**Hand-over after visit: scrap grab for a crane repair works**

The customer repairs yard cranes and wants its own hydraulic orange-peel grab for scrap, with powered turning, to build and sell at 30 a year. Its users load cut beams, pipe and castings outdoors all year. They mend grabs in the yard with a welding set.

**Work**
- Holds 0.5 m³ and lifts 1,500 kg. Lumps 550 mm across must not fall out.
- Piles are uneven; every point must still bite. Each point presses with at least 8 kN over its whole travel.
- Opens to at least 1.7 m across the points and shuts within 3 s.
- Turns without end at 10 rpm or more, with at least 1,500 N m. Being turned by the pile must do no harm.
- Survives 12 kN sideways at the closed points.

**Limits**
- Mass up to 2,100 kg; the cranes have no more to spare.
- Closed: up to 2.0 m across and 1.9 m high, including the suspension.

**What the crane gives**
- A 50 mm pin in a fork with a 55 mm gap; the fork's cheeks have a 63 mm radius round the pin.
- Two gripping lines: 20 MPa, 70 L/min, peaks of 25 MPa, 25S couplings with M33 × 2 threads to ISO 9974.
- Two turning lines: 20 MPa, 8 L/min, M18 × 1.5.
- One leak-oil return, under 0.2 MPa, M14 × 1.5.
- No electricity. The crane has the relief and hose-burst valves, and its spools close when released; the grab must then keep hold. Nobody may stand under the load.

**Upkeep and cost**
- Worn points are renewed in the yard. A cylinder can be changed without cutting welds.
- Aim for a build cost of €16,000, bought parts included. Processes and suppliers are open.

The designer's answer:

## What the pile and the crane ask for

The crane carries 1,900 kg of grab and 1,500 kg of scrap: 3,400 × 9.81 = 33.4 kN. The harder cases are:

- closing against a stop at the 25 MPa peak
- 12 kN sideways at the points, 1.3 m below the rotator's main joint
- the whole payload hanging on one point

Heights below are from the plane of the tine pivots.

## How many tines, and what moves them

| Choice | Option | Result |
|---|---|---|
| Tines | four | 636 mm gaps at the belly; a 550 mm lump falls out |
| | **five** | 462 mm gaps |
| | six | about 250 kg more, so 2,150 kg; too heavy |
| Drive | one central cylinder | the first tine to touch stops the rest; stacked under the rotator, 3.08 L in a 160 mm bore takes 153 mm of stroke, about 250 mm with piston and ends, so 1.96 m high |
| | **one cylinder in each tine** | each tine settles by itself; steel shelters the cylinder |
| Turning | motor, pinion and slewing ring | a ring, a pinion and their guard to pay for |
| | **motor on the axis** | no gears; needs a large displacement |

All gaps are for shells 304 mm wide. Inside their inner faces, taken as a round body, the tip cone holds 0.06 m³, the bowl 0.37 and the top 0.12: 0.55 m³ in all. The shell's outer face then lies at radius 622. The 2.0 m limit leaves 378 mm for the tine's depth, and I use 268.

## Bore, lever and opening angle

The pivots stand at radius 300. The cylinder runs from a pin in the hub (radius 365, 105 up) to a pin in the tine (radius 810, 400 down). Its length goes from 551 to 673 mm, a stroke of 122.5 mm. Its lever about the pivot is 118 mm closed and 82 mm open.

- **80 mm bore:** 5,027 mm² × 20 MPa = 100.5 kN. With the point 0.934 m from the pivot, that is 12.7 kN closed and 8.8 kN open.
- **63 mm bore:** 5.5 kN open. Too weak.
- **100 mm bore:** five cylinders take 4.8 L, or 4.1 s at 70 L/min. Too slow. The 80 mm bore takes 3.08 L, or 2.6 s.

The tines open by 62°. At 45° the points would be only 1.44 m apart; at 75° the lever falls to 55 mm and the point force to 5.9 kN.

The 40 mm rod carries 126 kN at 25 MPa. Over the full 673 mm between pins, Euler's load is 575 kN, but that is 457 MPa, above the 345 MPa yield of S355. Johnson's formula governs: about 350 kN, a factor of 2.8.

## The stops load the pivot most

The closing stop acts 60 mm from the pivot, so it takes 126 × 118 / 60 = 248 kN. With the cylinder's push this puts 361 kN on the pivot. Two flanged bronze bushes share it at about 58 MPa on a 60 mm pin. The brackets keep 32.5 mm of metal round the bush seats, and a roof plate ties the pivot sleeve back to the hub core. Stop bar and block are wear steel.

When open, the shell's root lands on the brackets' straight edges. Both stops act before the piston reaches its end: 2.9 mm is left when closed, and 4.6 mm under the nut when open.

## Turning, carrying and passing oil on one axis

A 630 cm³ orbital motor gives 630 × 20 / 2π = 2,005 N m, or about 1,700 after losses. A 400 cm³ motor would give about 1,080. At 8 L/min the chosen one turns at about 12 rpm.

A cross-port relief valve at 24 MPa lets the pile turn the grab, at about 2,800 N m, since the motor's losses now resist too. The drive shaft then sees 156 MPa of plain shear in its 45 mm neck and 169 MPa in the thin wall at its socket's foot, before notch effects. The motor's 36 mm cardan shaft sees 306 MPa, which its maker must confirm before release.

The motor carries only torque. A fixed spindle hangs the column on two tapered roller bearings with load centres 225 mm apart. The column is also the oil swivel, with two ring grooves between three seals, so the hoses turn with the tines and never twist.

At 12 kN sideways the lower bearing takes about 12 × 1.27 / 0.225 = 68 kN. Eight M16 screws hold the spindle to the housing.

## Plate for the body, bar for the fits

At 30 grabs a year, cast tines would need patterns. Cut plate needs none, and a yard can weld it. The cost aim also keeps wear steel to the faces that rub or butt.

| Pieces | Material | Process and what it asks |
|---|---|---|
| Side plates, liners, doublers, brackets | S355, 16 and 25 mm | laser cut; all but the liners have pilot holes and are bored in line after welding |
| Back plate, bulkhead, spine | S355, 40, 30, 40 mm | plasma or flame cut; back plate rolled |
| Shell, tip, stops, bottom plate | 450 HB wear steel | cut or sawn, shell rolled; preheated for welding |
| Hub core | S355, 145 mm | flame cut |
| Cover, lug, flanges, clamp ring | S355 | cut from plate, then machined |
| Housing, column | S355 | turned; drilled and ground after welding |
| Spindle, drive shaft, pins | 42CrMo4 | turned, hardened locally, ground |
| Barrel, rod | S355 | turned, ground; rod chromed |
| Gland, piston | C45 | turned |
| Pivot bushes | phosphor bronze | turned, pressed |
| Cylinder pin bushes | 16MnCr5 | turned, case hardened, ground |

Motor, relief valve, bearings, seals, hoses, fittings and warning plates are bought.

## Ten hoses in a tight place

Each tine has an opening and a closing hose, DN10, 450 and 410 mm long. They drop beside the column and arch between the bracket ears. As the tine opens, their slack sinks into a drained pocket between the brackets. This needs tight-bend hose rated to a 50 mm radius. A steel pipe on each barrel takes oil to the rod end.

## Building and mending

1. Weld the hub and tines on bars through the pilot holes, then bore them.
2. Assemble the cylinders and pin them to the hub.
3. Slide each tine over its cylinder and fit its pins. Dress the stops until the five points meet.
4. Grind the bearing shim to the measured gap and close the clamp ring.
5. Fit housing, drive shaft, motor, cover and relief valve, then the hoses.

For a cylinder change, four screws release the guard on the tine's back and the two cylinder pins come out. The tips are welded on, so they can be cut off and renewed.

## Check against the brief

| Target | Verdict |
|---|---|
| 0.5 m³ | met by geometry, 0.55 m³; to be tested with scrap |
| 1,500 kg | hanging load worked as 33.4 kN; lift to be tested at 125% |
| 550 mm lumps | met, 462 mm gaps |
| Uneven piles | met; cylinders share oil but move separately |
| 8 kN at each point | 8.8 kN at the weakest end, before friction, which may take only 9% and must be worked out; then to be tested |
| 1.7 m opening | met, 1.89 m |
| 3 s closing | 2.6 s at full flow; to be tested |
| 10 rpm, 1,500 N m | speed met, 12 rpm; 1,700 N m at the motor, less the drag of the swivel's seals, to be worked out (200 to spare) and tested |
| Turned by the pile | relief valve fitted; drive and cardan shafts to be checked at 2,800 N m, then tested |
| 12 kN sideways | 12 × 1.3 = 15.6 kN m at the spindle joint, which has fewer screws on its oil galleries' side and starts to open there at about 9 kN m: not met. Before release it must be widened, which takes a larger upper bearing, and its screws balanced about the axis, so that it stays shut; then to be tested |
| 2,100 kg | met, 1,900 kg |
| 2.0 m across, 1.9 m high | met, 1.79 m and 1.71 m |
| Crane's pin and fork | fork met; lug 52 mm wide, 6 mm clear below the cheeks; its 50 mm bore still needs clearance for the pin |
| Oil connections | met; M33 × 2, M18 × 1.5, M14 × 1.5; no electricity used |
| Holds with spools shut | 14.7 kN on one point, 0.277 m inside its pivot, traps oil at 6.9 MPa; to be tested for creep |
| 25 MPa peaks | the stop bends the pivot pin with 361 / 2 × 0.047 = 8.5 kN m, about 400 MPa, near its grease hole; fatigue to be worked out before release |
| Outdoors all year | paint, wipers, dirt seal, drained pocket; the buyer must name the lowest temperature for seals and oil |
| Yard upkeep | met; four screws, two pins and two hoses free a cylinder, and tips are rewelded with preheat |
| €16,000 | not costed, quotes needed; served by cut plate, gearless turning and limited wear steel |

The grab has no load-holding valves. A burst closing hose releases all five tines, so a yellow steel plate, welded to the guard on each tine's back, forbids standing under the load, and the manual must say the same. Whether each cylinder also needs a load-holding valve must be asked of the buyer. The plate's words are raised, so that they can still be read when the pile has rubbed the paint off. The model still has the narrow spindle joint with its unbalanced screws and smaller upper bearing.

Trade-offs that I accept:

- The closing stops lie open in the load space, and their short lever loads the pivots heavily.
- The 11 mm feed drillings carry 70 L/min at 12 m/s, which costs pressure.

This stays open: the turning relief valve must not be set above 24 MPa; even there the drive shaft's fatigue strength must still be checked with its notches before release.

design.py (build123d, millimetres) builds the pieces and their assembly, and ends with product, the parts list, where each made piece names the folder of its shop programs. Its other words: bodies: what moves as one, the first standing still; joins: how the copies of a body hold; joints: a tree, each at 0 in the pose drawn; stops: copies that meet at the end of a range; loops: pins that close a linkage; cables: drawn only; order: each copy with the way it comes from, and how far; show: about six seconds of the product at work; stands: false if it is held, hung or bolted down; mounted: what a wall, door or bench holds; part_of: the larger machine; carries: the load of its use; yearly: how many are made in a year; spec: the ratings, loads, sizes and flows of such a product; drives: what moves each axis; tools: tool points with their payload. Part 1 of 3:

FILE: design.py
"""Five-tine hydraulic scrap grab, 0.5 m3: a plate weldment with one cylinder inside each tine, under a rotator.

Heights are from the plane of the tine pivots. A tine's own frame has x outward, y across and z up;
its plates are drawn flat as (radius, height). A cylinder's frame has z along the rod and x on the port side.
"""

from collections import namedtuple
from math import acos, asin, atan2, cos, degrees, radians, sin, sqrt, tan

from build123d import *


# ---------------------------------------------------------------- layout helpers

Drilling = namedtuple("Drilling", "at along d depth thread pitch thread_depth", defaults=(0, 0, 0))
Groove = namedtuple("Groove", "mouth bottom start width")  # two diameters, and the place along the axis
Spline = namedtuple("Spline", "minor major tooth")  # of a shaft, or of its hole; the tooth is measured on the pitch circle
BASE = (Align.CENTER, Align.CENTER, Align.MIN)
DOWN, UP = (0, 0, -1), (0, 0, 1)


def polar(length, angle):
    return Vector(length * cos(radians(angle)), length * sin(radians(angle)))


def heading(way):
    return degrees(atan2(way.Y, way.X))


def crossing(a, angle_a, b, angle_b):
    """Where the line through a meets the line through b."""
    return a + polar((b - a).cross(polar(1, angle_b)).Z / sin(radians(angle_b - angle_a)), angle_a)


def leaving(point, angle, centre, radius):
    """Where the line through the point leaves the circle."""
    along = (centre - point).dot(polar(1, angle))
    return point + polar(along + sqrt(radius**2 - (centre - point).length ** 2 + along**2), angle)


def touching(point, centre, radius, side):
    """The angle on a circle at which a tangent from the point touches it; side 1 is anticlockwise."""
    return heading(point - centre) + side * degrees(acos(radius / (point - centre).length))


def stepped(start, steps, edge=1.0, bore=False):
    """A turned contour as (diameter, z), from steps (diameter, z of its end); outer corners are chamfered.
    A step may add the length and depth of a taper that takes the place of its last chamfer."""
    way, points = (1 if bore else -1), []
    for i, (d, end, *taper) in enumerate(steps):
        before, after = (way * (steps[j][0] - d) if 0 <= j < len(steps) else 9 for j in (i - 1, i + 1))
        first, last = (min(edge, max(step, 0) / 2) for step in (before, after))
        run, last = taper or (last, last)
        points += [(d + way * 2 * first, start)] * (first > 0) + [(d, start + first), (d, end - run)]
        points += [(d + way * 2 * last, end)] * (last > 0)
        start = end
    return [p for i, p in enumerate(points) if i == 0 or p != points[i - 1]]


def half_section(outside, inside=(), grooves=()):
    """The sketch that is revolved to a turned piece."""
    inside = inside or [(0, outside[0][1]), (0, outside[-1][1])]
    with BuildSketch(Plane.XZ) as section:
        Polygon(*[(d / 2, z) for d, z in [*outside, *reversed(inside)]], align=None)
        for g in grooves:
            with Locations((min(g.mouth, g.bottom) / 2, g.start)):
                Rectangle(abs(g.mouth - g.bottom) / 2, g.width, align=Align.MIN, mode=Mode.SUBTRACT)
    return section.sketch


def drillings(holes):
    """What the drills and taps take out; a thread stands at its major diameter."""
    tools = []
    for h in holes:
        wall = [(h.d, -2), (h.d, h.depth)]
        if h.thread:
            wall[:1] = [(h.thread, -2), (h.thread, h.thread_depth), (h.d, h.thread_depth)]
        with BuildPart() as tool:
            revolve(half_section([*wall, (0, h.depth + h.d / 2 / tan(radians(59)))], [(0, -2)]), Axis.Z)
        tools.append(Plane(h.at, z_dir=h.along) * tool.part)
    return tools


def rims(part, d):
    """The mouths of a bore of that diameter, from the lowest up."""
    return part.edges().filter_by(GeomType.CIRCLE).filter_by(lambda e: abs(2 * e.radius - d) < 1e-6 and e.is_closed).sort_by(Axis.Z)


def hexagon(across_flats, z=0):
    with BuildSketch(Plane.XY.offset(z)) as outline:
        RegularPolygon(across_flats / 2, 6, major_radius=False)
    return outline.sketch


def spline_corners(form):
    """The outline of the motor's spline."""
    flank = [(d / 2, form.tooth / 2 - (d - SPLINE_PITCH_D) / 2 * tan(radians(30))) for d in (form.minor, form.major)]
    tooth = [(r, degrees(asin(side * half / r))) for side in (-1, 1) for r, half in flank[::-side]]
    return [polar(r, a + k * 360 / SPLINE_TEETH) for k in range(SPLINE_TEETH) for r, a in tooth]


def involute_flanks(form):
    """The flanks of the spline between drive shaft and column, anticlockwise, each by three points."""
    pitch_d = DRIVE_MODULE * DRIVE_TEETH

    def involute(d):
        pressure = acos(pitch_d * cos(radians(DRIVE_ANGLE)) / d)
        return tan(pressure) - pressure

    flank = [(d / 2, degrees(form.tooth / pitch_d + involute(pitch_d) - involute(d))) for d in (form.minor, pitch_d, form.major)]
    return [[polar(r, side * half + (k + 0.5) * 360 / DRIVE_TEETH) for r, half in flank[::-side]] for k in range(DRIVE_TEETH) for side in (-1, 1)]


def involute_section(form):
    flanks = involute_flanks(form)
    with BuildSketch() as section:
        with BuildLine():
            for flank, following in zip(flanks, flanks[1:] + flanks[:1]):
                ThreePointArc(*flank)
                RadiusArc(flank[-1], following[0], -following[0].length)
        make_face()
    return section.sketch


# ---------------------------------------------------------------- axes

TINES = 5
SECTOR = 360 / TINES
FRONT = -90  # azimuth of tine 1
PIVOT, BASE_PIN, ROD_PIN = Vector(300, 0), Vector(365, 105), Vector(810, -400)
OPENING = 62
CLOSED_LENGTH = (ROD_PIN - BASE_PIN).length
OPEN_CYLINDER = PIVOT + (ROD_PIN - PIVOT).rotate(Axis.Z, OPENING) - BASE_PIN
STROKE = CLOSED_LENGTH - OPEN_CYLINDER.length  # the stops leave the piston about 3 mm when closed and 5 mm when open
BARREL_SWING = heading(OPEN_CYLINDER) - heading(ROD_PIN - BASE_PIN)
PIVOT_D, EYE_D = 60, 40  # bores for the pins
LEAD_IN, PIN_TAPER = 0.8, (5, 1.5)  # a pin's point: length and depth
HEAD_SIDES = (-1, 1, 1, 1, 1)  # the side of each tine on which its pivot pin has the head

# ---------------------------------------------------------------- hub

BRACKET_T, BRACKET_GAP = 25, 86
BRACKET_OUT = BRACKET_GAP / 2 + BRACKET_T
HUB_FLAT = BRACKET_OUT / tan(radians(SECTOR / 2))  # the brackets' outer faces meet at the core's corners
HUB_TOP, HUB_R, HUB_PLATE_T = 100, 70, 25
CORE_T = HUB_TOP + HUB_R - HUB_PLATE_T
EAR, EAR_R, EAR_END = Vector(355, 112), 100, -27
CORNER_T, CORNER_R, CORNER_LEG = 6, 12, 25
SLEEVE_D, SLEEVE_WELD, PIVOT_SEAT, EYE_SEAT = 95, 6, 75, 48
WELD_GAP = 0.4  # on the diameter, where a cut hole slips over a round piece
SLEEVE_OUTSIDE = [(SLEEVE_D - 2 * SLEEVE_WELD, 0), *stepped(SLEEVE_WELD, [(SLEEVE_D, BRACKET_GAP, SLEEVE_WELD, SLEEVE_WELD)], 0)]
SLEEVE_INSIDE = stepped(0, [(PIVOT_SEAT, BRACKET_GAP)], 0, bore=True)
SPOT_D, SPOT_DEPTH = 100, 2  # faced in the welded hub, for the pivot bushes' flanges
# The roof ties the sleeve back to the core, and is the floor of a pocket that takes the hoses' slack
ROOF_LENGTH = PIVOT.X - SLEEVE_D / 2 - HUB_FLAT
ROOF_DRAIN, ROOF_DRAIN_D = Vector(40, 0), 30

# The column is the outer half of the oil swivel, and turns round the rotator's spindle on two tapered roller bearings, face to face:
# 32924 above carries the grab, 33014 below steadies it. Their load centres are 225 apart
Bearing = namedtuple("Bearing", "bore outside width cup small large")  # small, large: over the rollers at each face
UPPER_BEARING, LOWER_BEARING = Bearing(120, 165, 29, 23, 145, 156), Bearing(70, 110, 31, 25.5, 92, 103)
UPPER_SEAT, LOWER_SEAT = 401, 125  # the shoulders behind the cups
CUP_PRESS, CONE_PRESS, PILOT_PLAY = 0.04, 0.02, 0.05  # N7 and k5 seats, H7/g6 pilots
COLUMN_D, COLUMN_NECK = 165, 158
COLUMN_SPIGOT, COLUMN_SPIGOT_LENGTH, COLUMN_FLOOR, COLUMN_TOP = 70, 30, 119, 368
COLUMN_BOTTOM = HUB_TOP - COLUMN_SPIGOT_LENGTH
CORE_HOLES = [Drilling((0, 0, CORE_T), DOWN, COLUMN_SPIGOT, COLUMN_SPIGOT_LENGTH + 2)]
JOINT_Z, COLUMN_FLANGE_T, FLANGE_D = 376, 20, 330
BOLTS, BOLT_CIRCLE, BOLT_HOLE, LOWER_BOLTS_AT = 5, 290, 22, -75
FLANGE_PILOT, FLANGE_PILOT_HEIGHT, FLANGE_RECESS = 200, 5, 170
FLANGE_RING, FLANGE_RING_GROOVE, RING_CORD, RING_GROOVE = 210, 213, 3, (4, 2.3)  # bore, groove's middle; width and depth for a 3 mm cord
DRIVE_MODULE, DRIVE_TEETH, DRIVE_ANGLE = 1, 48, 25  # the drive shaft's foot is splined into the column, with the full-depth involute teeth of a gear hob
SHAFT_SPLINE, COLUMN_SPLINE = Spline(45.5, 50, 1.5), Spline(46.5, 50.5, 1.6)
SEAT_LENGTH, SEAT_DEPTH = 3, 1  # the cone in that hole's mouth, on which the shaft stands
SWIVEL_D, SWIVEL_BORE, COLLAR_ROOM, COLLAR_FLOOR = 110, 110.4, 138, 358
COLUMN_OUTSIDE = stepped(COLUMN_BOTTOM, [(COLUMN_SPIGOT - WELD_GAP, HUB_TOP), (COLUMN_D, JOINT_Z - COLUMN_FLANGE_T), (COLUMN_NECK, COLUMN_TOP, 5, 5)])
COLUMN_STEPS = [(COLUMN_SPLINE.minor, COLUMN_FLOOR, SEAT_LENGTH, SEAT_DEPTH), (99, LOWER_SEAT), (LOWER_BEARING.outside - CUP_PRESS, LOWER_SEAT + 28), (SWIVEL_BORE, COLLAR_FLOOR), (COLLAR_ROOM, COLUMN_TOP)]
COLUMN_INSIDE = stepped(COLUMN_BOTTOM, COLUMN_STEPS, bore=True)

# Two ring grooves between three seals: the upper one opens the tines, the lower one closes them.
OPEN_Z, CLOSE_Z, PORT_SKEW = 315, 250, 18
OIL_LEVELS, OIL_WIDTH = (OPEN_Z, CLOSE_Z), 14
OIL_GROOVES = [Groove(SWIVEL_BORE, 124, z - OIL_WIDTH / 2, OIL_WIDTH) for z in OIL_LEVELS]
SWIVEL_Z, SWIVEL_STEP = (OPEN_Z + CLOSE_Z) / 2, OPEN_Z - CLOSE_Z
SWIVEL_SEALS = [Groove(SWIVEL_BORE, 121, SWIVEL_Z + k * SWIVEL_STEP - 2.1, 4.2) for k in (-1, 0, 1)]
OPEN_PORTS = [FRONT + k * SECTOR - PORT_SKEW for k in range(TINES)]
CLOSE_PORTS = [FRONT + k * SECTOR + PORT_SKEW for k in range(TINES)]
WAY_D = 10
HOSE_PORT = dict(d=20.5, depth=20, thread=22, pitch=1.5, thread_depth=16)  # M22 x 1.5 for taper studs to DIN 3852 form C, which seal in the thread
PLUG_PORT, PLUG_LENGTH = dict(d=12.5, depth=16, thread=14, pitch=1.5, thread_depth=13), 10  # M14 x 1.5, for taper plugs to DIN 906 and taper studs
GREASE_PORT = dict(d=9, depth=11, thread=10, pitch=1, thread_depth=8)  # M10 x 1, for DIN 71412 nipples
GREASE_D = 5
COLUMN_MOUTHS = [(polar(COLUMN_D / 2, a) + (0, 0, z), polar(-1, a)) for z, ports in zip(OIL_LEVELS, (OPEN_PORTS, CLOSE_PORTS)) for a in ports]
COLUMN_HOLES = [Drilling(at, way, **HOSE_PORT) for at, way in COLUMN_MOUTHS]

# ---------------------------------------------------------------- tine

PLATE_T = 16
THRUST_D, THRUST_T, THRUST_PLAY = 92, 5, 1  # the pivot bushes' flanges; the fork is welded up on a spacer bar of its inside width
SIDE_IN = BRACKET_OUT - SPOT_DEPTH + THRUST_T + THRUST_PLAY
SIDE_OUT = SIDE_IN + PLATE_T
DOUBLER_OUT = SIDE_OUT + PLATE_T

# The shell, by the angles of its outer face's normal: root, upper leg, lower leg.
SHELL_T, SHELL_HALF, ROOT_HALF = 20, 152, 92
ROOT_N, UPPER_N, LOWER_N, FLARE_N = 72, 42, -62, 52
BOWL, BOWL_R = Vector(372, -432), 250
ROOT_R = 180  # the least that the rolls give in this plate
ROOT_TOUCH = PIVOT - polar(HUB_R, ROOT_N)
ROOT_BEND = crossing(ROOT_TOUCH - polar(ROOT_R, ROOT_N), ROOT_N - 90, BOWL + polar(BOWL_R - ROOT_R, UPPER_N), UPPER_N - 90)
ROOT_FLAT, LOWER_LEG = 50, 276
FLARE = ROOT_FLAT + radians(ROOT_N - FLARE_N) * (ROOT_R - SHELL_T / 2)  # from the root to the full width
SHELL_START = ROOT_BEND + polar(ROOT_R, ROOT_N) - polar(ROOT_FLAT, ROOT_N - 90)
SHELL_END = BOWL + polar(BOWL_R, LOWER_N) + polar(LOWER_LEG, LOWER_N - 90)

TIP_T, TIP_LENGTH, TIP_POINT, TIP_SHOULDER = 30, 248, 6, 20
TIP_CORNERS = [(x, side * y) for side in (-1, 1) for x, y in [(0, SHELL_HALF), (TIP_SHOULDER, SHELL_HALF), (TIP_LENGTH, TIP_POINT)][::-side]]
TIP_BEVEL, TIP_DROP = 70, 8  # ground on both faces
TIP_ROOT = SHELL_END - polar(TIP_T, LOWER_N)
PIVOT_PLANE = -(TIP_ROOT + polar(TIP_LENGTH, LOWER_N - 90) + polar(TIP_T - TIP_DROP, LOWER_N)).Y  # the closed tines' points are at z = 0

# The back of the tine: a straight, the knee, the belly and the toe.
SHOULDER = Vector(512, 88)
KNEE, KNEE_R, KNEE_END = Vector(690, -398), 200, -30
BACK_N = touching(SHOULDER, KNEE, KNEE_R, -1)
BELLY_R, BELLY_END = 670, -78
BELLY = KNEE - polar(BELLY_R - KNEE_R, KNEE_END)
TOE_TOP = SHELL_END + polar(120, LOWER_N - 90)
TOE = crossing(TOE_TOP, LOWER_N, BELLY + polar(BELLY_R, BELLY_END), BELLY_END - 90)

BACK_T, BULKHEAD_T = 40, 30  # the back plate drags on the pile and wears
BACK_START, BACK_HEEL = -39, BELLY + polar(BELLY_R - BACK_T, BELLY_END)
BACK_LEG = (crossing(BACK_HEEL, BELLY_END - 90, SHELL_END, LOWER_N - 90) - BACK_HEEL).length  # it runs on to the tip
BULKHEAD_FOOT = leaving(BELLY, BACK_START, BOWL, BOWL_R)
BULKHEAD_LENGTH = BELLY_R - 2 - (BULKHEAD_FOOT - BELLY).length
SPINE_T, SPINE_END = BACK_T, SHELL_END + polar(60, LOWER_N - 90)
LINER_HEEL, LINER_TOP, LINER_R, LINER_END = BOWL + polar(BOWL_R, UPPER_N) - polar(130, UPPER_N - 90), Vector(560, 8), 58, 12
GUARD_T, GUARD_LENGTH, GUARD_WIDTH = 6, 340, 2 * SIDE_OUT - 8
GUARD_END = KNEE + polar(KNEE_R, BACK_N) + polar(12, BACK_N - 90)
# The guard comes off for a cylinder change: lugs under it are screwed to the ends of two rails, and welded on in place
RAIL, RAIL_LENGTH, GUARD_LUG_WIDTH = 16, 240, 15
RAIL_HOLES = [Drilling((end * RAIL_LENGTH / 2, 0, 0), (-end, 0, 0), 6.8, 18, 8, 1.25, 13) for end in (-1, 1)]
GUARD_LUG_HOLES = [Drilling((0, 0, RAIL), DOWN, 9, RAIL + 1)]
WARNING_SIZE = (200, 140, 3)  # along the guard, across it, and thick

DOUBLER_R, DOUBLER_TILT, DOUBLER_LOW, DOUBLER_LAND = 52, 3.5, -106, 2
DOUBLER_CORNERS = [(0, -DOUBLER_R), (70, -DOUBLER_R), (118, DOUBLER_LOW), (315, DOUBLER_LOW), (202, DOUBLER_R), (0, DOUBLER_R)]

# Gussets are pyramids: half of the base along the shell, reach along the side plate, height to the shell's edge.
Gusset = namedtuple("Gusset", "half reach height")
UPPER_GUSSET, LOWER_GUSSET = Gusset(60, 150, 63), Gusset(50, 118, 63)
GUSSET_BLUNT = 1.1  # the two faces meet this far beyond the bar's corners, which leaves a land to weld on
UPPER_GUSSET_AT = BOWL + polar(BOWL_R, UPPER_N) - polar(24, UPPER_N - 90)
LOWER_GUSSET_N = -50
LOWER_GUSSET_SAG = 6

# The closing stop takes 250 kN along the shell's root; its faces, of wear plate, are dressed until the five tips meet
STOP_WIDTH, STOP_T, STOP_BLOCK = 80, 20, 40
LANDING = 98  # the brackets' straight edge
KEEPER, KEEPER_LENGTH = 16, 60
BOSS_D, BOSS_LENGTH = 62, 33
BOSS_SPIGOT, BOSS_END = 52, BOSS_LENGTH + PLATE_T - 1  # finds its hole in the liner
BOSS_OUTSIDE = stepped(0, [(BOSS_D, BOSS_LENGTH), (BOSS_SPIGOT, BOSS_END)])
BOSS_INSIDE = stepped(0, [(EYE_D, BOSS_END)], 0, bore=True)

# ---------------------------------------------------------------- pins and bushes

PIVOT_PIN_D, EYE_PIN_D = PIVOT_D - 0.1, EYE_D - 0.08
PIN_HEAD_D, PIN_HEAD, PIN_FLAT = 78, 22, 31
PIVOT_PIN_PLAY, ROD_PIN_PLAY, BASE_PIN_PLAY = 5, 3, 1.4  # end play, for the tolerance of the rolled plates that each pin passes
PIVOT_PIN_LENGTH = 2 * DOUBLER_OUT + PIVOT_PIN_PLAY
PIVOT_PIN_OUTSIDE = stepped(-PIN_HEAD, [(PIN_HEAD_D, 0), (PIVOT_PIN_D, PIVOT_PIN_LENGTH, *PIN_TAPER)])
PIVOT_PIN_RELIEF = Groove(PIVOT_PIN_D, 59, 0, 3)
CAP_D, CAP_T, CAP_HOLE, CAP_SINK = 70, 10, 11, 22.4
CAP_SCREWS = [polar(18, a) for a in (60, 180, 300)]
RECESS_D, RECESS = 22, 16  # shelters the grease nipple in a cylinder pin
CIRCLIP_T = 1.75
CIRCLIP_GROOVE = Groove(EYE_D, 42.5, BRACKET_T - 5.85, 1.85)  # DIN 472, 40 mm bore
BASE_PIN_LENGTH = BRACKET_GAP + 2 * CIRCLIP_GROOVE.start - BASE_PIN_PLAY
BASE_PIN_OUTSIDE = stepped(0, [(EYE_PIN_D, BASE_PIN_LENGTH)])
CHANNEL_LENGTH, CHANNEL_WIDTH, CHANNEL_DEPTH = BASE_PIN_LENGTH - 16, 4, 1  # leads grease along the floating base pin to all four bushes
ROD_PIN_HEAD_D, ROD_PIN_HEAD, ROD_WASHER_T, SPLIT_PIN_D = 46, 4, 6, 5
ROD_PIN_OUTSIDE = stepped(0, [(ROD_PIN_HEAD_D, ROD_PIN_HEAD), (EYE_PIN_D, ROD_PIN_HEAD + 2 * SIDE_OUT + 24, *PIN_TAPER)])
ROD_PIN_RELIEF = Groove(EYE_PIN_D, 39, ROD_PIN_HEAD, 3)
SPLIT_PIN_Z = ROD_PIN_HEAD + 2 * SIDE_OUT + ROD_WASHER_T + ROD_PIN_PLAY + SPLIT_PIN_D / 2


def grease_way(start, outlet, d, outlet_d=GREASE_D):
    """From the nipple in a pin's end to its bushes."""
    return [Drilling((0, 0, start), UP, **{**GREASE_PORT, "depth": outlet - start + outlet_d / 2 + 1.5}), Drilling((d / 2, 0, outlet), (-1, 0, 0), outlet_d, d / 2)]


PIVOT_OUTLET_Z, PIVOT_OUTLET_D = DOUBLER_OUT - 7, 8  # opens between the two bushes, and lets a deburring tool reach the crossing
PIVOT_PIN_HOLES = [*grease_way(-PIN_HEAD, PIVOT_OUTLET_Z, PIVOT_PIN_D, PIVOT_OUTLET_D), *[Drilling(at + (0, 0, PIVOT_PIN_LENGTH), DOWN, 8.5, 24, 10, 1.5, 19) for at in CAP_SCREWS]]
BASE_PIN_HOLES = grease_way(RECESS, BASE_PIN_LENGTH / 2, EYE_PIN_D)
ROD_PIN_HOLES = [*grease_way(RECESS, ROD_PIN_HEAD + SIDE_OUT, EYE_PIN_D), Drilling((EYE_PIN_D / 2, 0, SPLIT_PIN_Z), (-1, 0, 0), SPLIT_PIN_D, EYE_D + 1)]
PIVOT_BUSH_LENGTH, EYE_BUSH_LENGTH = 55, 38
BRONZE_PRESS, BRONZE_CLOSE_IN, STEEL_PRESS, STEEL_CLOSE_IN = 0.09, 0.08, 0.05, 0.04  # the bores are over size by what pressing takes back
PIVOT_BUSH_OUTSIDE = stepped(0, [(PIVOT_SEAT + BRONZE_PRESS, PIVOT_BUSH_LENGTH), (THRUST_D, PIVOT_BUSH_LENGTH + THRUST_T, 2, 4)])
PIVOT_BUSH_INSIDE = stepped(0, [(PIVOT_D + BRONZE_CLOSE_IN, PIVOT_BUSH_LENGTH + THRUST_T)], bore=True)
PIVOT_BUSH_GROOVES = [Groove(PIVOT_D, PIVOT_D + 3, PIVOT_BUSH_LENGTH / 2 - 3, 6)]
# The cylinder pins run in case-hardened steel: 100 kN is 75 MPa in the rod eye and 70 MPa in the hub's ears, where 150 is allowed
STEEL_BUSH_D, STEEL_BUSH_BORE = EYE_SEAT + STEEL_PRESS, EYE_D + STEEL_CLOSE_IN
EYE_BUSH_OUTSIDE = stepped(0, [(STEEL_BUSH_D, EYE_BUSH_LENGTH)], LEAD_IN)
EYE_BUSH_INSIDE = stepped(0, [(STEEL_BUSH_BORE, EYE_BUSH_LENGTH)], LEAD_IN, bore=True)
EYE_BUSH_GROOVES = [Groove(EYE_D, EYE_D + 2, EYE_BUSH_LENGTH / 2 - 1.5, 3)]
EAR_FLANGE_D, EAR_FLANGE_T = 56, 2.5  # on the bracket's inner face
EAR_BUSH_OUTSIDE = stepped(-EAR_FLANGE_T, [(EAR_FLANGE_D, 0), (STEEL_BUSH_D, BRACKET_T)], LEAD_IN)
EAR_BUSH_INSIDE = stepped(-EAR_FLANGE_T, [(STEEL_BUSH_BORE, BRACKET_T)], LEAD_IN, bore=True)
EAR_BUSH_RELIEF = Groove(STEEL_BUSH_D, EYE_SEAT - 0.6, 0, 2)

# ---------------------------------------------------------------- cylinder 80/40, from its base pin

BORE, BARREL_D, ROD_D = 80, 95, 40
BASE_EYE_R, BASE_EYE_T, BASE_EYE_END = 42, 78, 80
BARREL_START, BARREL_END, CAP_END, CAP_SPIGOT = 126, 440, 148, BORE - 0.3
# Both seams of the cap are grooves that are welded full, down to a spigot; they are drawn unfilled
CAP_NECK, EYE_SPIGOT, EYE_SPIGOT_LENGTH, EYE_SOCKET_DEPTH, ROOT_LAND, BARREL_BEVEL = 72, 40, 8, 20, 1, 4
CAP_START, EYE_ROOT, BARREL_ROOT = BASE_EYE_END - EYE_SPIGOT_LENGTH, EYE_SPIGOT + 2 * ROOT_LAND, BORE + 2 * ROOT_LAND
BASE_CAP_OUTSIDE = [
    *stepped(CAP_START, [(EYE_SPIGOT - 0.3, BASE_EYE_END, 0, 0)]), (EYE_ROOT, BASE_EYE_END), (CAP_NECK, 94), (BARREL_D, 119),
    (BARREL_D, BARREL_START - BARREL_BEVEL), (BARREL_ROOT, BARREL_START), (CAP_SPIGOT, BARREL_START), (CAP_SPIGOT, CAP_END - 1), (CAP_SPIGOT - 2, CAP_END),
]
BASE_CAP_INSIDE = stepped(CAP_START, [(22, CAP_END - 12), (32, CAP_END)], bore=True)
GLAND_THREAD, GLAND_PITCH, THREAD_START = 85, 2, 404
BARREL_OUTSIDE = [(BARREL_ROOT, BARREL_START), (BARREL_D, BARREL_START + BARREL_BEVEL), (BARREL_D, BARREL_END - 1), (BARREL_D - 2, BARREL_END)]
BARREL_INSIDE = [(BORE, BARREL_START), (BORE, THREAD_START - 5), (GLAND_THREAD - GLAND_PITCH, THREAD_START), (GLAND_THREAD, THREAD_START), (GLAND_THREAD, BARREL_END - 1), (GLAND_THREAD + 2, BARREL_END)]
BARREL_RELIEF = Groove(GLAND_THREAD, GLAND_THREAD + 0.5, THREAD_START, 6)
BLOCK_LENGTH, BLOCK_TOP, BLOCK_FILLET = 36, 97, 5  # the hose block, cut in one with the eye
BLOCK_START = BASE_EYE_END - BLOCK_LENGTH
PORT_X, PORT_Y = 80, 22
RISER_Y, RISER_Z = 16, 64  # joins the closing port to the cap's socket; drilled from below and plugged
PIPE_D, PIPE_WALL, PIPE_R, PIPE_JOG, PIPE_JOG_AT, PIPE_END = 10, 1.5, 20, 15, 135, 372
PIPE_SEAT, PIPE_DEPTH = PIPE_D + 0.2, 4
PIPE_START = BASE_EYE_END - PIPE_DEPTH
BASE_EYE_HOLES = [  # in the plate's frame: x along the rod, y toward the ports
    Drilling((BASE_EYE_END, 0, BASE_EYE_T / 2), (-1, 0, 0), EYE_SPIGOT, EYE_SOCKET_DEPTH),
    Drilling((RISER_Z, -BASE_EYE_R, BASE_EYE_T / 2 - RISER_Y), (0, 1, 0), WAY_D, BASE_EYE_R + PORT_X + 3),
    Drilling((RISER_Z, -BASE_EYE_R, BASE_EYE_T / 2 - RISER_Y), (0, 1, 0), **PLUG_PORT),
    Drilling((BASE_EYE_END, PORT_X, BASE_EYE_T / 2 + PORT_Y), (-1, 0, 0), PIPE_D - 2 * PIPE_WALL, BLOCK_LENGTH / 2),
    Drilling((BASE_EYE_END, PORT_X, BASE_EYE_T / 2 + PORT_Y), (-1, 0, 0), PIPE_SEAT, PIPE_DEPTH),
    *[Drilling((BLOCK_START, PORT_X, BASE_EYE_T / 2 + side * PORT_Y), (1, 0, 0), **HOSE_PORT) for side in (-1, 1)],
]
BARREL_HOLES = [Drilling((BARREL_D / 2, 0, PIPE_END), (-1, 0, 0), d, depth) for d, depth in ((PIPE_D - 2 * PIPE_WALL, 10), (PIPE_SEAT, PIPE_DEPTH))]

# Gland, piston and their seals
GLAND_START, GLAND_END, GLAND_BORE = 365, 456, ROD_D + 0.6
GLAND_OUTSIDE = stepped(GLAND_START, [(70, 380), (BORE - 0.1, THREAD_START + 4), (GLAND_THREAD, BARREL_END), (BARREL_D, GLAND_END)])
WIPER_MOUTH, WIPER_SHOULDER, WIPER_LIP = 45.5, 2, 8  # housing to ISO 6195 type A: the lip stands out through the mouth
WIPER = Groove(GLAND_BORE, 48, GLAND_END - WIPER_SHOULDER - 5, 5)
GLAND_INSIDE = stepped(GLAND_START, [(GLAND_BORE, WIPER.start), (WIPER_MOUTH, GLAND_END)], 0.5, bore=True)
GLAND_RING_ROOM, BACKUP_T = 5.4, 1.5  # one groove holds the O-ring and, on its side away from the oil, a back-up ring that shuts the gap to the barrel
GLAND_RING, GLAND_RELIEF = Groove(BORE - 0.1, 73.4, 386, GLAND_RING_ROOM + BACKUP_T), Groove(GLAND_THREAD, 82, BARREL_END - 4, 4)
ROD_GUIDE, ROD_SEAL = Groove(GLAND_BORE, 45, 375, 25), Groove(GLAND_BORE, 50, 420, 8)
GUIDE_PLAY = 0.12  # on the diameter, between guide tape and rod or bore: PTFE moves with heat ten times as much as steel
GLAND_HOLES = [Drilling((x, 0, GLAND_END), DOWN, 8, 9) for x in (-36, 36)]  # for a pin spanner
PISTON_D, PISTON_LENGTH, PISTON_BORE = BORE - 0.6, 60, 28
PISTON_OUTSIDE = stepped(0, [(PISTON_D, PISTON_LENGTH)])
PISTON_INSIDE = stepped(0, [(PISTON_BORE, PISTON_LENGTH)], 0.5, bore=True)
PISTON_GUIDES = [Groove(PISTON_D, 75, z, 10) for z in (7, PISTON_LENGTH - 17)]
PISTON_SEAL, PISTON_RING = Groove(PISTON_D, 64.5, (PISTON_LENGTH - 6.3) / 2, 6.3), Groove(PISTON_BORE, 32, 42, 3.4)

# The rod, from its eye
ROD_EYE_R, ROD_EYE_T, ROD_NECK, ROD_NECK_WIDTH = 40, 40, 50, 58
COLLAR_D, COLLAR_LENGTH, COLLAR_TAPER = 52, 38, 12  # turned on the rod, so that the weld lies in a thicker section
COLLAR_START = -ROD_NECK - COLLAR_LENGTH
ROD_SHOULDER, ROD_THREAD, ROD_PITCH, ROD_END = -311, 27, 2, -403
PISTON_NUT = 27
PISTON_Z = ROD_SHOULDER - PISTON_LENGTH
ROD_SPIGOT_D, ROD_SPIGOT, ROD_WELD = 16, 10, 14  # the groove is welded full, down to the spigot; it is drawn unfilled
ROD_OUTSIDE = [
    *stepped(ROD_END, [(ROD_THREAD, PISTON_Z + 4), (PISTON_BORE - 0.06, ROD_SHOULDER), (ROD_D, COLLAR_START, 0, 0)]),
    (COLLAR_D, COLLAR_START + COLLAR_TAPER), (COLLAR_D, -ROD_NECK - ROD_WELD), (ROD_SPIGOT_D + 2 * ROOT_LAND, -ROD_NECK),
    *stepped(-ROD_NECK, [(ROD_SPIGOT_D - 0.3, ROD_SPIGOT - ROD_NECK, 1, 1)], 0),
]
ROD_RELIEF = Groove(ROD_THREAD, 24, PISTON_Z, 4)
ROD_EYE_HOLES = [Drilling((-ROD_NECK, 0, ROD_EYE_T / 2), (1, 0, 0), ROD_SPIGOT_D, ROD_SPIGOT + 1)]

# ---------------------------------------------------------------- rotator

CLAMP_T, NECK_D, NECK_TOP = 25, 218, 415.5
HOUSING_D, HOUSING_NECK, HOUSING_BOTTOM = 228, 224, 418
UPPER_FLANGE_T, COVER_Z, COVER_RECESS = 28, 648, 7
HOUSING_TOP = COVER_Z + 4  # the cover seats on the flange
COVER_TURN, UPPER_BOLTS_AT = 18, 90  # the cover's azimuth, and its first bolt's on it
UPPER_BOLTS = [polar(BOLT_CIRCLE / 2, UPPER_BOLTS_AT + k * 360 / BOLTS) for k in range(BOLTS)]
LOWER_BOLTS = [polar(BOLT_CIRCLE / 2, LOWER_BOLTS_AT + k * 360 / BOLTS) for k in range(BOLTS)]
COVER_DOWEL, COVER_DOWEL_D, COVER_DOWEL_LENGTH = polar(BOLT_CIRCLE / 2, -90), 12, 30
COVER_PILOT, COVER_DOWEL_HOLE, COVER_DOWEL_DEPTH = HOUSING_NECK + 0.3, COVER_DOWEL_D + 0.2, COVER_DOWEL_LENGTH / 2 + 2
FLANGE_DOWEL_HOLES = [Drilling(COVER_DOWEL + (0, 0, UPPER_FLANGE_T), DOWN, COVER_DOWEL_D, COVER_DOWEL_LENGTH / 2)]
FOOT_D, FOOT_T = 175, 16
LUG_T, LUG_BASE, LUG_R, LUG_HEIGHT = 40, 146, 60, 69  # clears a fork of radius 63
LUG_RING_D, LUG_RING_T, LUG_BORE = 80, 6, 50  # takes the carrier's 50 mm pin

# The clamp ring holds the upper cup, and above it the lip seal, which lies against a shoulder
LIP_D, LIP_SEAT, LIP_WIDTH, LIP_TOP = 130, 150, 7.5, NECK_TOP - 4
CLAMP_OUTSIDE = stepped(JOINT_Z, [(FLANGE_D, JOINT_Z + CLAMP_T), (NECK_D, NECK_TOP)], 0)
CLAMP_STEPS = [(FLANGE_PILOT + PILOT_PLAY, JOINT_Z + FLANGE_PILOT_HEIGHT + 0.5), (UPPER_BEARING.outside - CUP_PRESS, UPPER_SEAT), (LIP_SEAT, LIP_TOP), (LIP_D + 4, NECK_TOP, 0, 0)]
CLAMP_INSIDE = stepped(JOINT_Z, CLAMP_STEPS, LEAD_IN, bore=True)

# The corner block for the two gripping lines; its faces look along its x and y.
CORNER_TURN, CORNER_FACE, CORNER_HEEL, CORNER_BOTTOM, CORNER_HEIGHT = -174, 119, 12, 422, 94
PORT_Z, PORT_BOSS_D, PORT_BOSS_LENGTH, PORT_BOSS_OFFSET = 465, 78, 42, 32
WINDOW_D, PORT_SPIGOT, PORT_WELD = 50, 2, 10  # a boss's groove is welded full, down to its spigot; it is drawn unfilled
PORT_THREAD, PORT_PITCH, PORT_CHAMBER = 33, 2, 16  # M33 x 2 to ISO 9974, for the carrier's 25S couplings
PORT_BOSS_OUTSIDE = [(WINDOW_D - WELD_GAP, -PORT_SPIGOT), (WINDOW_D - WELD_GAP, 0), (WINDOW_D + 2 * ROOT_LAND, 0), *stepped(PORT_WELD, [(PORT_BOSS_D, PORT_BOSS_LENGTH, 2, 2)], 0)]
PORT_BOSS_INSIDE = stepped(-PORT_SPIGOT, [(42, PORT_CHAMBER), (PORT_THREAD, PORT_BOSS_LENGTH)], bore=True)
# Each window is seal-welded to the housing all round before its boss goes on, which keeps the two lines apart
PORT_BLOCK_HOLES = [Drilling((PORT_BOSS_OFFSET, CORNER_FACE, PORT_Z), (0, -1, 0), WINDOW_D, 30), Drilling((CORNER_FACE, PORT_BOSS_OFFSET, PORT_Z), (-1, 0, 0), WINDOW_D, 30)]

# A short orbital motor of the OMVS 630 size stands on the housing's floor, cardan shaft down. Heights are from its flange
MOTOR_TURN, MOTOR_Z = 78, 456  # housing, spindle and motor have their x toward the motor's ports
MOTOR_D, MOTOR_HEIGHT, MOTOR_FLANGE_D, MOTOR_FLANGE_T, MOTOR_SPIGOT, MOTOR_SPIGOT_LENGTH = 150, 197, 204, 18, 140, 9
MOTOR_SCREWS, MOTOR_SCREW_HOLE = [polar(90, a) for a in (45, 135, 225, 315)], 13.5
PAD_X, PAD_Z, PAD_SIZE = 80, 134, (96, 48)  # the port face, which the relief valve covers
MOTOR_PORTS, MOTOR_PORT_D = [Vector(PAD_X, y, 143) for y in (-17, 17)], 16
PORT_SEAT_D, PORT_SEAT = 25, 1.9  # for O-rings 20 x 2.5
VALVE_DEPTH, VALVE_SINK, VALVE_SCREWS = 60, 9, [Vector(PAD_X, y, PAD_Z + z) for y in (-38, 38) for z in (-14, 14)]
MOTOR_HOLES = [Drilling(at, (-1, 0, 0), 6.8, 20, 8, 1.25, 16) for at in VALVE_SCREWS]
HATCH_SIZE, HATCH_R = (PAD_SIZE[0] + 10, PAD_SIZE[1] + 8), 10  # the valve stands out through the housing's back
# The motor's spline: ANSI B92.1, 16 teeth, 10/20 pitch, 30 degrees; the flanks are drawn straight
SPLINE_TEETH, SPLINE_PITCH_D, CARDAN_SPLINE, SOCKET_SPLINE = 16, 40.64, Spline(37.6, 44, 4.95), Spline(38.5, 45.2, 5.18)
CARDAN_D, CARDAN_END, CARDAN_TEETH, CARDAN_NOSE, CARDAN_INSIDE = 36, -55, 40, 8, 45
FLOAT = 0.7  # along the axis, so that only torque reaches the motor

# The spindle is held to the housing's floor by eight M16 screws, class 10.9, with 880 kN
SPINDLE_TOP, SPINDLE_BORE = 407, 52
SHIM_D, SHIM_BORE, SHIM_T = 82, LOWER_BEARING.bore + 1, 2  # ground to the measured gap, which sets the bearings without play
SPINDLE_COLLAR, LAND_START, SEAL_LEAD_IN, WAIST_D = 134, 208, 10, 106
COLLAR_TOP, LOWER_TOP = UPPER_SEAT - UPPER_BEARING.width, LOWER_SEAT + LOWER_BEARING.width
SPINDLE_BOTTOM, TAIL_TOP, LAND_END = LOWER_SEAT - 2, LOWER_TOP + SHIM_T, COLLAR_FLOOR + 2
SPINDLE_OUTSIDE = [
    *stepped(SPINDLE_BOTTOM, [(LOWER_BEARING.bore + CONE_PRESS, TAIL_TOP), (SHIM_D, TAIL_TOP + 6), (WAIST_D - 2, LAND_START - SEAL_LEAD_IN, 0, 0)]),
    *stepped(LAND_START, [(SWIVEL_D, LAND_END), (SPINDLE_COLLAR, COLLAR_TOP), (UPPER_BEARING.bore + CONE_PRESS, SPINDLE_TOP, 1, 1)], 0),
]
# The cross holes open in waists with sloping sides, so that they pass the seals without touching them
WAISTS = [[(SWIVEL_D, z - OIL_WIDTH / 2 - 8), (WAIST_D, z - OIL_WIDTH / 2), (WAIST_D, z + OIL_WIDTH / 2), (SWIVEL_D, z + OIL_WIDTH / 2 + 8)] for z in OIL_LEVELS]
SOCKET_D, SOCKET_BOTTOM, SOCKET_TOP = 55, 376, MOTOR_Z - MOTOR_SPIGOT_LENGTH - FLOAT
SPINDLE_INSIDE = stepped(SPINDLE_BOTTOM, [(SPINDLE_BORE, SOCKET_BOTTOM - 2), (SOCKET_D + 3, SPINDLE_TOP)], bore=True)
CORNER_MIDDLE, SCREW_STEP = CORNER_TURN + 45 - MOTOR_TURN, 36
SPINDLE_SCREWS = [polar(45, CORNER_MIDDLE + k * SCREW_STEP) for k in (0, *range(2, 9))]
SCREW_HOLE, SCREW_BORE, SCREW_SINK = 17.5, 26, 17
GALLERY_R, GALLERY_D, GALLERY_ANGLES = 43, 12, [CORNER_MIDDLE + SCREW_STEP, CORNER_MIDDLE - SCREW_STEP]  # opening, closing
GALLERIES = [polar(GALLERY_R, a) for a in GALLERY_ANGLES]
GALLERY_SEAT_D, GALLERY_SEAT, LEAK_D = 19, 1.9, 6  # for O-rings 14 x 2.5
SPINDLE_HOLES = [
    *[Drilling(at + (0, 0, SPINDLE_TOP), DOWN, GALLERY_D, SPINDLE_TOP - z + 7) for at, z in zip(GALLERIES, OIL_LEVELS)],
    *[Drilling(polar(SWIVEL_D / 2, a) + (0, 0, z), polar(-1, a), GALLERY_D - 1, SWIVEL_D / 2 - GALLERY_R) for a, z in zip(GALLERY_ANGLES, OIL_LEVELS)],
    Drilling((SWIVEL_D / 2, 0, LAND_END - 5), (-1, 0, 0), LEAK_D, (SWIVEL_D - SPINDLE_BORE) / 2 + 1),
    *[Drilling(at + (0, 0, SPINDLE_TOP), DOWN, 14, 39, 16, 2, 33) for at in SPINDLE_SCREWS],
]

# The drive shaft takes the motor's cardan above, runs in a bush, and turns the column by a spline
SHAFT_D, SHAFT_BOTTOM, SHAFT_BUSH_D, SHAFT_BUSH_LENGTH = SHAFT_SPLINE.major, COLUMN_BOTTOM + 1, 60, 20
JOURNAL_D, SOCKET_FLOOR = SOCKET_D - 0.06, MOTOR_Z + CARDAN_END - CARDAN_NOSE - FLOAT
CHIP_ROOM, CHIP_ROOM_R = Groove(SOCKET_SPLINE.minor, SOCKET_SPLINE.major + 0.8, SOCKET_FLOOR + 1, 7), 3
SHAFT_OUTSIDE = stepped(SHAFT_BOTTOM, [(SHAFT_D, SOCKET_BOTTOM), (JOURNAL_D, SOCKET_TOP)], 2)
SHAFT_SOCKET = stepped(SOCKET_FLOOR, [(SOCKET_SPLINE.minor, SOCKET_TOP)], 0, bore=True)
# The hob runs out in a neck, whose upper side is the cone that stands in the column's mouth
SHAFT_NECK_D, SHAFT_TEETH_END, SHAFT_NECK_START = 45, 101, 106
SHAFT_SEAT = [(d, COLUMN_FLOOR - SEAT_LENGTH + (d - COLUMN_SPLINE.minor) / 2 * SEAT_LENGTH / SEAT_DEPTH) for d in (SHAFT_NECK_D, SHAFT_D)]
SHAFT_NECK = [(SHAFT_D, SHAFT_TEETH_END), (SHAFT_NECK_D, SHAFT_NECK_START), *SHAFT_SEAT]
# Leak oil enters the solid head under the socket, and passes up through its floor and the motor's spline
SHAFT_OIL_Z, SHAFT_OIL_D = 383, 8
SHAFT_HOLES = [
    Drilling((0, 0, SOCKET_FLOOR), DOWN, SHAFT_OIL_D, SOCKET_FLOOR - SHAFT_OIL_Z + 4),
    Drilling((SOCKET_D / 2, 0, SHAFT_OIL_Z), (-1, 0, 0), GREASE_D, SOCKET_D / 2),
]

# The housing's floor carries motor, spindle and oil ways; the room above it is dry, and has a weep hole
HOUSING_END, SUMP_Z, POCKET_D = UPPER_SEAT + 1, MOTOR_Z - MOTOR_SPIGOT_LENGTH - 2, MOTOR_FLANGE_D + 2
FEED_HIGH, FEED_LOW = 449, 422
HOUSING_OUTSIDE = stepped(HOUSING_END, [(LIP_D, HOUSING_BOTTOM), (HOUSING_D, COVER_Z - UPPER_FLANGE_T), (HOUSING_NECK, HOUSING_TOP)], 1.5)
HOUSING_STEPS = [(UPPER_BEARING.bore + PILOT_PLAY, SPINDLE_TOP), (SHAFT_BUSH_D, SUMP_Z), (MOTOR_SPIGOT + PILOT_PLAY, MOTOR_Z - RING_GROOVE[1]), (MOTOR_SPIGOT + 2 * RING_GROOVE[0], MOTOR_Z), (POCKET_D, HOUSING_TOP)]
HOUSING_INSIDE = stepped(HOUSING_END, HOUSING_STEPS, 0.5, bore=True)
WINDOW_TURN = 45 - degrees(asin(PORT_BOSS_OFFSET / (HOUSING_D / 2)))
FEEDS = [(polar(HOUSING_D / 2, CORNER_MIDDLE + side * WINDOW_TURN) + (0, 0, FEED_HIGH), at + (0, 0, FEED_LOW)) for side, at in zip((1, -1), GALLERIES)]
DRAIN_TURN, DRAIN_Z, DRAIN_R, DRAIN_D = -9, 435, 59, 8  # the drain's upright hole runs on through the pilot's rim, and vents the upper bearing's room
DRAIN = (polar(HOUSING_D / 2, DRAIN_TURN) + (0, 0, DRAIN_Z), polar(-1, DRAIN_TURN))
HOUSING_HOLES = [
    *[Drilling(at + (0, 0, SPINDLE_TOP), UP, GALLERY_D, FEED_LOW - SPINDLE_TOP + 7) for at in GALLERIES],
    *[Drilling(start + 0.1 * (start - end), (end - start).normalized(), GALLERY_D - 1, 1.1 * (end - start).length) for start, end in FEEDS],
    *[Drilling(at + (0, 0, SUMP_Z), DOWN, SCREW_HOLE, SUMP_Z - SPINDLE_TOP + 1) for at in SPINDLE_SCREWS],
    *[Drilling(at + (0, 0, MOTOR_Z), DOWN, 10.2, 26, 12, 1.75, 21) for at in MOTOR_SCREWS],
    Drilling(*DRAIN, DRAIN_D, HOUSING_D / 2 - DRAIN_R + 3),
    Drilling(polar(DRAIN_R, DRAIN_TURN) + (0, 0, SUMP_Z), DOWN, LEAK_D, SUMP_Z - HOUSING_END + 1),
    Drilling(*DRAIN, **PLUG_PORT),
    Drilling(polar(HOUSING_D / 2, -DRAIN_TURN) + (0, 0, MOTOR_Z + 5), polar(-1, -DRAIN_TURN), DRAIN_D, (HOUSING_D - POCKET_D) / 2 + 1),
]

SEAL_PLAY = 0.05  # of a groove's width, at each side of its seal
FITTING_STUD, FITTING_LEG, FITTING_REACH, ADAPTER_REACH, HOSE_D = 14, 20, 64, 50, 18
FERRULE_BEADS, BEAD = 3, 12


# ================================================================ tine


def make_side_plate():
    top = PIVOT + polar(HUB_R, touching(SHOULDER, PIVOT, HUB_R, 1))
    with BuildPart() as plate:
        with BuildSketch():
            with BuildLine():
                edge = ThreePointArc(ROOT_TOUCH, PIVOT + polar(HUB_R, 180), top)
                edge = Polyline(top, SHOULDER, KNEE + polar(KNEE_R, BACK_N))
                edge = RadiusArc(edge @ 1, KNEE + polar(KNEE_R, KNEE_END), KNEE_R)
                edge = RadiusArc(edge @ 1, BELLY + polar(BELLY_R, BELLY_END), BELLY_R)
                edge = Polyline(edge @ 1, TOE, TOE_TOP, BOWL + polar(BOWL_R, LOWER_N))
                edge = RadiusArc(edge @ 1, BOWL + polar(BOWL_R, UPPER_N), -BOWL_R)
                edge = Line(edge @ 1, ROOT_BEND + polar(ROOT_R, UPPER_N))
                edge = RadiusArc(edge @ 1, ROOT_BEND + polar(ROOT_R, ROOT_N), -ROOT_R)
                Line(edge @ 1, ROOT_TOUCH)
            make_face()
        extrude(amount=PLATE_T, dir=UP)
        with Locations(PIVOT):
            Hole(PIVOT_D / 2)
        with Locations(ROD_PIN):
            Hole(EYE_D / 2)
    return plate.part

def make_liner():
    """Carries the cylinder's push from the rod pin toward the root, inside the side plate."""
    foot = BOWL + polar(BOWL_R, LINER_END)
    upper, lower = (ROD_PIN + polar(LINER_R, touching(p, ROD_PIN, LINER_R, side)) for p, side in ((LINER_TOP, -1), (foot, 1)))
    with BuildPart() as liner:
        with BuildSketch():
            with BuildLine():
                Polyline(BOWL + polar(BOWL_R, UPPER_N), LINER_HEEL, LINER_TOP, upper)
                RadiusArc(upper, lower, LINER_R)
                Line(lower, foot)
                RadiusArc(foot, BOWL + polar(BOWL_R, UPPER_N), -BOWL_R)
            make_face()
        extrude(amount=PLATE_T, dir=UP)
        with Locations(ROD_PIN):
            Hole((BOSS_SPIGOT + WELD_GAP) / 2)
    return liner.part


def make_doubler_right(hand=1):
    """Thickens the root; its lower part ramps down to the side plate."""
    with BuildPart() as doubler:
        with BuildSketch():
            Polygon(*DOUBLER_CORNERS, align=None)
            Circle(DOUBLER_R)
        extrude(amount=PLATE_T)
        with BuildSketch(Plane.YZ):
            Polygon((-DOUBLER_R, PLATE_T), (DOUBLER_LOW, PLATE_T), (DOUBLER_LOW, DOUBLER_LAND), align=None)
        extrude(amount=400, both=True, mode=Mode.SUBTRACT)
        Hole(PIVOT_D / 2)
        chamfer(rims(doubler.part, PIVOT_D)[-1], LEAD_IN)
        if hand < 0:
            mirror(about=Plane.XZ, mode=Mode.REPLACE)
    return doubler.part


def make_doubler_left():
    return make_doubler_right(-1)


def shell_flare(run):
    """Half of the shell's width, so far from its root along the middle of the plate."""
    return ROOT_HALF + (SHELL_HALF - ROOT_HALF) * run / FLARE


def make_shell():
    def offcut(middle, normal, run):
        with BuildSketch(Plane(middle, x_dir=polar(1, normal), z_dir=polar(1, normal - 90))) as section:
            with Locations((0, shell_flare(run))):
                Rectangle(2 * SHELL_T, SHELL_HALF, align=(Align.CENTER, Align.MIN))
        return section.sketch

    with BuildPart() as shell:
        with BuildSketch():
            with BuildLine():
                ends = []
                for t in (0, SHELL_T):
                    edge = first = Line(SHELL_START - polar(t, ROOT_N), ROOT_BEND + polar(ROOT_R - t, ROOT_N))
                    edge = RadiusArc(edge @ 1, ROOT_BEND + polar(ROOT_R - t, UPPER_N), ROOT_R - t)
                    edge = Line(edge @ 1, BOWL + polar(BOWL_R - t, UPPER_N))
                    edge = RadiusArc(edge @ 1, BOWL + polar(BOWL_R - t, LOWER_N), BOWL_R - t)
                    edge = Line(edge @ 1, SHELL_END - polar(t, LOWER_N))
                    ends.append((first @ 0, edge @ 1))
                for outer, inner in zip(*ends):
                    Line(outer, inner)
            make_face()
        extrude(amount=SHELL_HALF, both=True)
        middle_r = ROOT_R - SHELL_T / 2
        normals = [ROOT_N - k * (ROOT_N - FLARE_N) / 4 for k in range(6)]
        bend = [offcut(ROOT_BEND + polar(middle_r, n), n, ROOT_FLAT + radians(ROOT_N - n) * middle_r) for n in normals]
        root = offcut(SHELL_START - polar(SHELL_T / 2, ROOT_N) - polar(1, ROOT_N - 90), ROOT_N, -1)
        corner = [loft([root, bend[0]], mode=Mode.PRIVATE), loft(bend, mode=Mode.PRIVATE)]
        for cut in corner:
            add(cut, mode=Mode.SUBTRACT)
            mirror(cut, Plane.XY, mode=Mode.SUBTRACT)
    return shell.part


def make_tip():
    """The renewable point; z = 0 is its inner face."""
    with BuildPart() as tip:
        with BuildSketch():
            Polygon(*TIP_CORNERS, align=None)
        extrude(amount=TIP_T)
        with BuildSketch(Plane.XZ):
            for face, land in ((0, TIP_DROP), (TIP_T, TIP_T - TIP_DROP)):
                Polygon((TIP_LENGTH - TIP_BEVEL, face), (TIP_LENGTH, land), (TIP_LENGTH, face), align=None)
        extrude(amount=SHELL_HALF, both=True, mode=Mode.SUBTRACT)
    return tip.part


def make_back_plate():
    with BuildPart() as back:
        with BuildSketch():
            with BuildLine():
                for r in (BELLY_R, BELLY_R - BACK_T):
                    edge = RadiusArc(BELLY + polar(r, BACK_START), BELLY + polar(r, BELLY_END), r)
                    Line(edge @ 1, edge @ 1 + polar(BACK_LEG, BELLY_END - 90))
                for at, n in ((BELLY, BACK_START), (BELLY + polar(BACK_LEG, BELLY_END - 90), BELLY_END)):
                    Line(at + polar(BELLY_R, n), at + polar(BELLY_R - BACK_T, n))
            make_face()
        extrude(amount=2 * SIDE_IN, dir=UP)
    return back.part


def make_spine():
    """The web that ties shell and back plate together and keeps scrap from denting them."""
    r = BELLY_R - BACK_T
    with BuildPart() as spine:
        with BuildSketch():
            with BuildLine():
                edge = Line(BULKHEAD_FOOT, BELLY + polar(r, BACK_START))
                RadiusArc(edge @ 1, BACK_HEEL, r)
                edge = Polyline(BACK_HEEL, crossing(SPINE_END, LOWER_N, BACK_HEEL, BELLY_END - 90), SPINE_END, BOWL + polar(BOWL_R, LOWER_N))
                RadiusArc(edge @ 1, BULKHEAD_FOOT, -BOWL_R)
            make_face()
        extrude(amount=SPINE_T, dir=UP)
    return spine.part


def make_bulkhead():
    with BuildPart() as bulkhead:
        Box(BULKHEAD_LENGTH, 2 * SIDE_IN, BULKHEAD_T, align=(Align.MIN, Align.CENTER, Align.MIN))
    return bulkhead.part


def make_guard():
    with BuildPart() as guard:
        Box(GUARD_LENGTH, GUARD_WIDTH, GUARD_T, align=(Align.MAX, Align.CENTER, Align.MIN))
    return guard.part


def make_guard_rail():
    with BuildPart() as rail:
        Box(RAIL_LENGTH, RAIL, RAIL)
        add(drillings(RAIL_HOLES), mode=Mode.SUBTRACT)
    return rail.part


def make_guard_lug():
    with BuildPart() as lug:
        Box(RAIL, GUARD_LUG_WIDTH, RAIL, align=BASE)
        add(drillings(GUARD_LUG_HOLES), mode=Mode.SUBTRACT)
    return lug.part


def make_upper_gusset(size=UPPER_GUSSET):
    """x runs along the shell, y away from it, z away from the side plate."""
    with BuildPart() as gusset:
        Box(2 * size.half, size.reach, size.height, align=(Align.CENTER, Align.MIN, Align.MIN))
        for side in (-1, 1):
            normal = (side / size.half, 1 / (GUSSET_BLUNT * size.reach), 1 / (GUSSET_BLUNT * size.height))
            split(bisect_by=Plane((side * size.half, 0, 0), z_dir=normal), keep=Keep.BOTTOM)
    return gusset.part


def make_lower_gusset():
    with BuildPart() as gusset:
        add(make_upper_gusset(LOWER_GUSSET))
        with Locations((0, LOWER_GUSSET_SAG - BOWL_R)):
            Hole(BOWL_R, 2 * LOWER_GUSSET.height)
    return gusset.part


def make_stop_bar():
    """Follows the shell's root, and butts squarely on the hub's stop block as the tine shuts."""
    with BuildPart() as bar:
        with BuildSketch():
            with BuildLine():
                for t in (0, STOP_T):
                    edge = Line(ROOT_TOUCH + polar(t, ROOT_N), ROOT_BEND + polar(ROOT_R + t, ROOT_N))
                    RadiusArc(edge @ 1, ROOT_BEND + polar(ROOT_R + t, UPPER_N), ROOT_R + t)
                for foot, n in ((ROOT_TOUCH, ROOT_N), (ROOT_BEND + polar(ROOT_R, UPPER_N), UPPER_N)):
                    Line(foot, foot + polar(STOP_T, n))
            make_face()
        extrude(amount=STOP_WIDTH, dir=UP)
    return bar.part


def make_keeper():
    with BuildPart() as keeper:
        Box(KEEPER, KEEPER_LENGTH, KEEPER, align=(Align.MIN, Align.CENTER, Align.MIN))
    return keeper.part


def make_rod_boss():
    with BuildPart() as boss:
        revolve(half_section(BOSS_OUTSIDE, BOSS_INSIDE), Axis.Z)
    return boss.part


# ================================================================ hub


def make_hub_core():
    with BuildPart() as core:
        with BuildSketch():
            RegularPolygon(HUB_FLAT, TINES, major_radius=False, rotation=SECTOR / 2)
        extrude(amount=CORE_T)
        add(drillings(CORE_HOLES), mode=Mode.SUBTRACT)
    return core.part


def make_bottom_plate():
    """A star of wear plate under the core; its arms back the stop blocks."""
    with BuildPart() as plate:
        with BuildSketch():
            RegularPolygon(HUB_FLAT, TINES, major_radius=False, rotation=SECTOR / 2)
            with PolarLocations(0, TINES):
                Rectangle(ROOT_TOUCH.X - STOP_BLOCK, BRACKET_GAP, align=(Align.MIN, Align.CENTER))
        extrude(amount=HUB_PLATE_T)
    return plate.part


def make_bracket_right(hand=1):
    """Its straight front edge is the opening stop, on which the shell's root lands."""
    stop_n = ROOT_N - 180 + OPENING
    stop_start = PIVOT + polar(HUB_R, stop_n)
    ear_foot = leaving(Vector(0, HUB_TOP), 180, EAR, EAR_R)
    with BuildPart() as bracket:
        with BuildSketch():
            with BuildLine():
                edge = Polyline(ear_foot, (HUB_FLAT, HUB_TOP), (HUB_FLAT, -HUB_R), (PIVOT.X, -HUB_R))
                RadiusArc(edge @ 1, stop_start, -HUB_R)
                edge = Polyline(stop_start, stop_start + polar(LANDING, stop_n + 90), EAR + polar(EAR_R, EAR_END))
                ThreePointArc(edge @ 1, EAR + (0, EAR_R), ear_foot)
            make_face()
        extrude(amount=BRACKET_T, dir=UP)
        with Locations(PIVOT + (0, 0, BRACKET_T)):
            CounterBoreHole(PIVOT_SEAT / 2, SPOT_D / 2, SPOT_DEPTH)
        with Locations(BASE_PIN):
            Hole(EYE_SEAT / 2)
        chamfer([rims(bracket.part, d)[-1] for d in (PIVOT_SEAT, EYE_SEAT)], LEAD_IN)
        if hand < 0:
            mirror(about=Plane.XZ, mode=Mode.REPLACE)
    return bracket.part


def make_bracket_left():
    return make_bracket_right(-1)


def make_stop_block():
    """Its slanted end lies square to the stop bar."""
    with BuildPart() as block:
        with BuildSketch(Plane.XZ):
            Polygon((-STOP_BLOCK, 0), (0, 0), (STOP_T / tan(radians(ROOT_N)), STOP_T), (-STOP_BLOCK, STOP_T), align=None)
        extrude(amount=BRACKET_GAP / 2, both=True)
    return block.part


def make_bracket_roof():
    with BuildPart() as roof:
        Box(ROOF_LENGTH, BRACKET_GAP, HUB_PLATE_T, align=(Align.MIN, Align.CENTER, Align.MIN))
        with Locations(ROOF_DRAIN):
            Hole(ROOF_DRAIN_D / 2)
    return roof.part
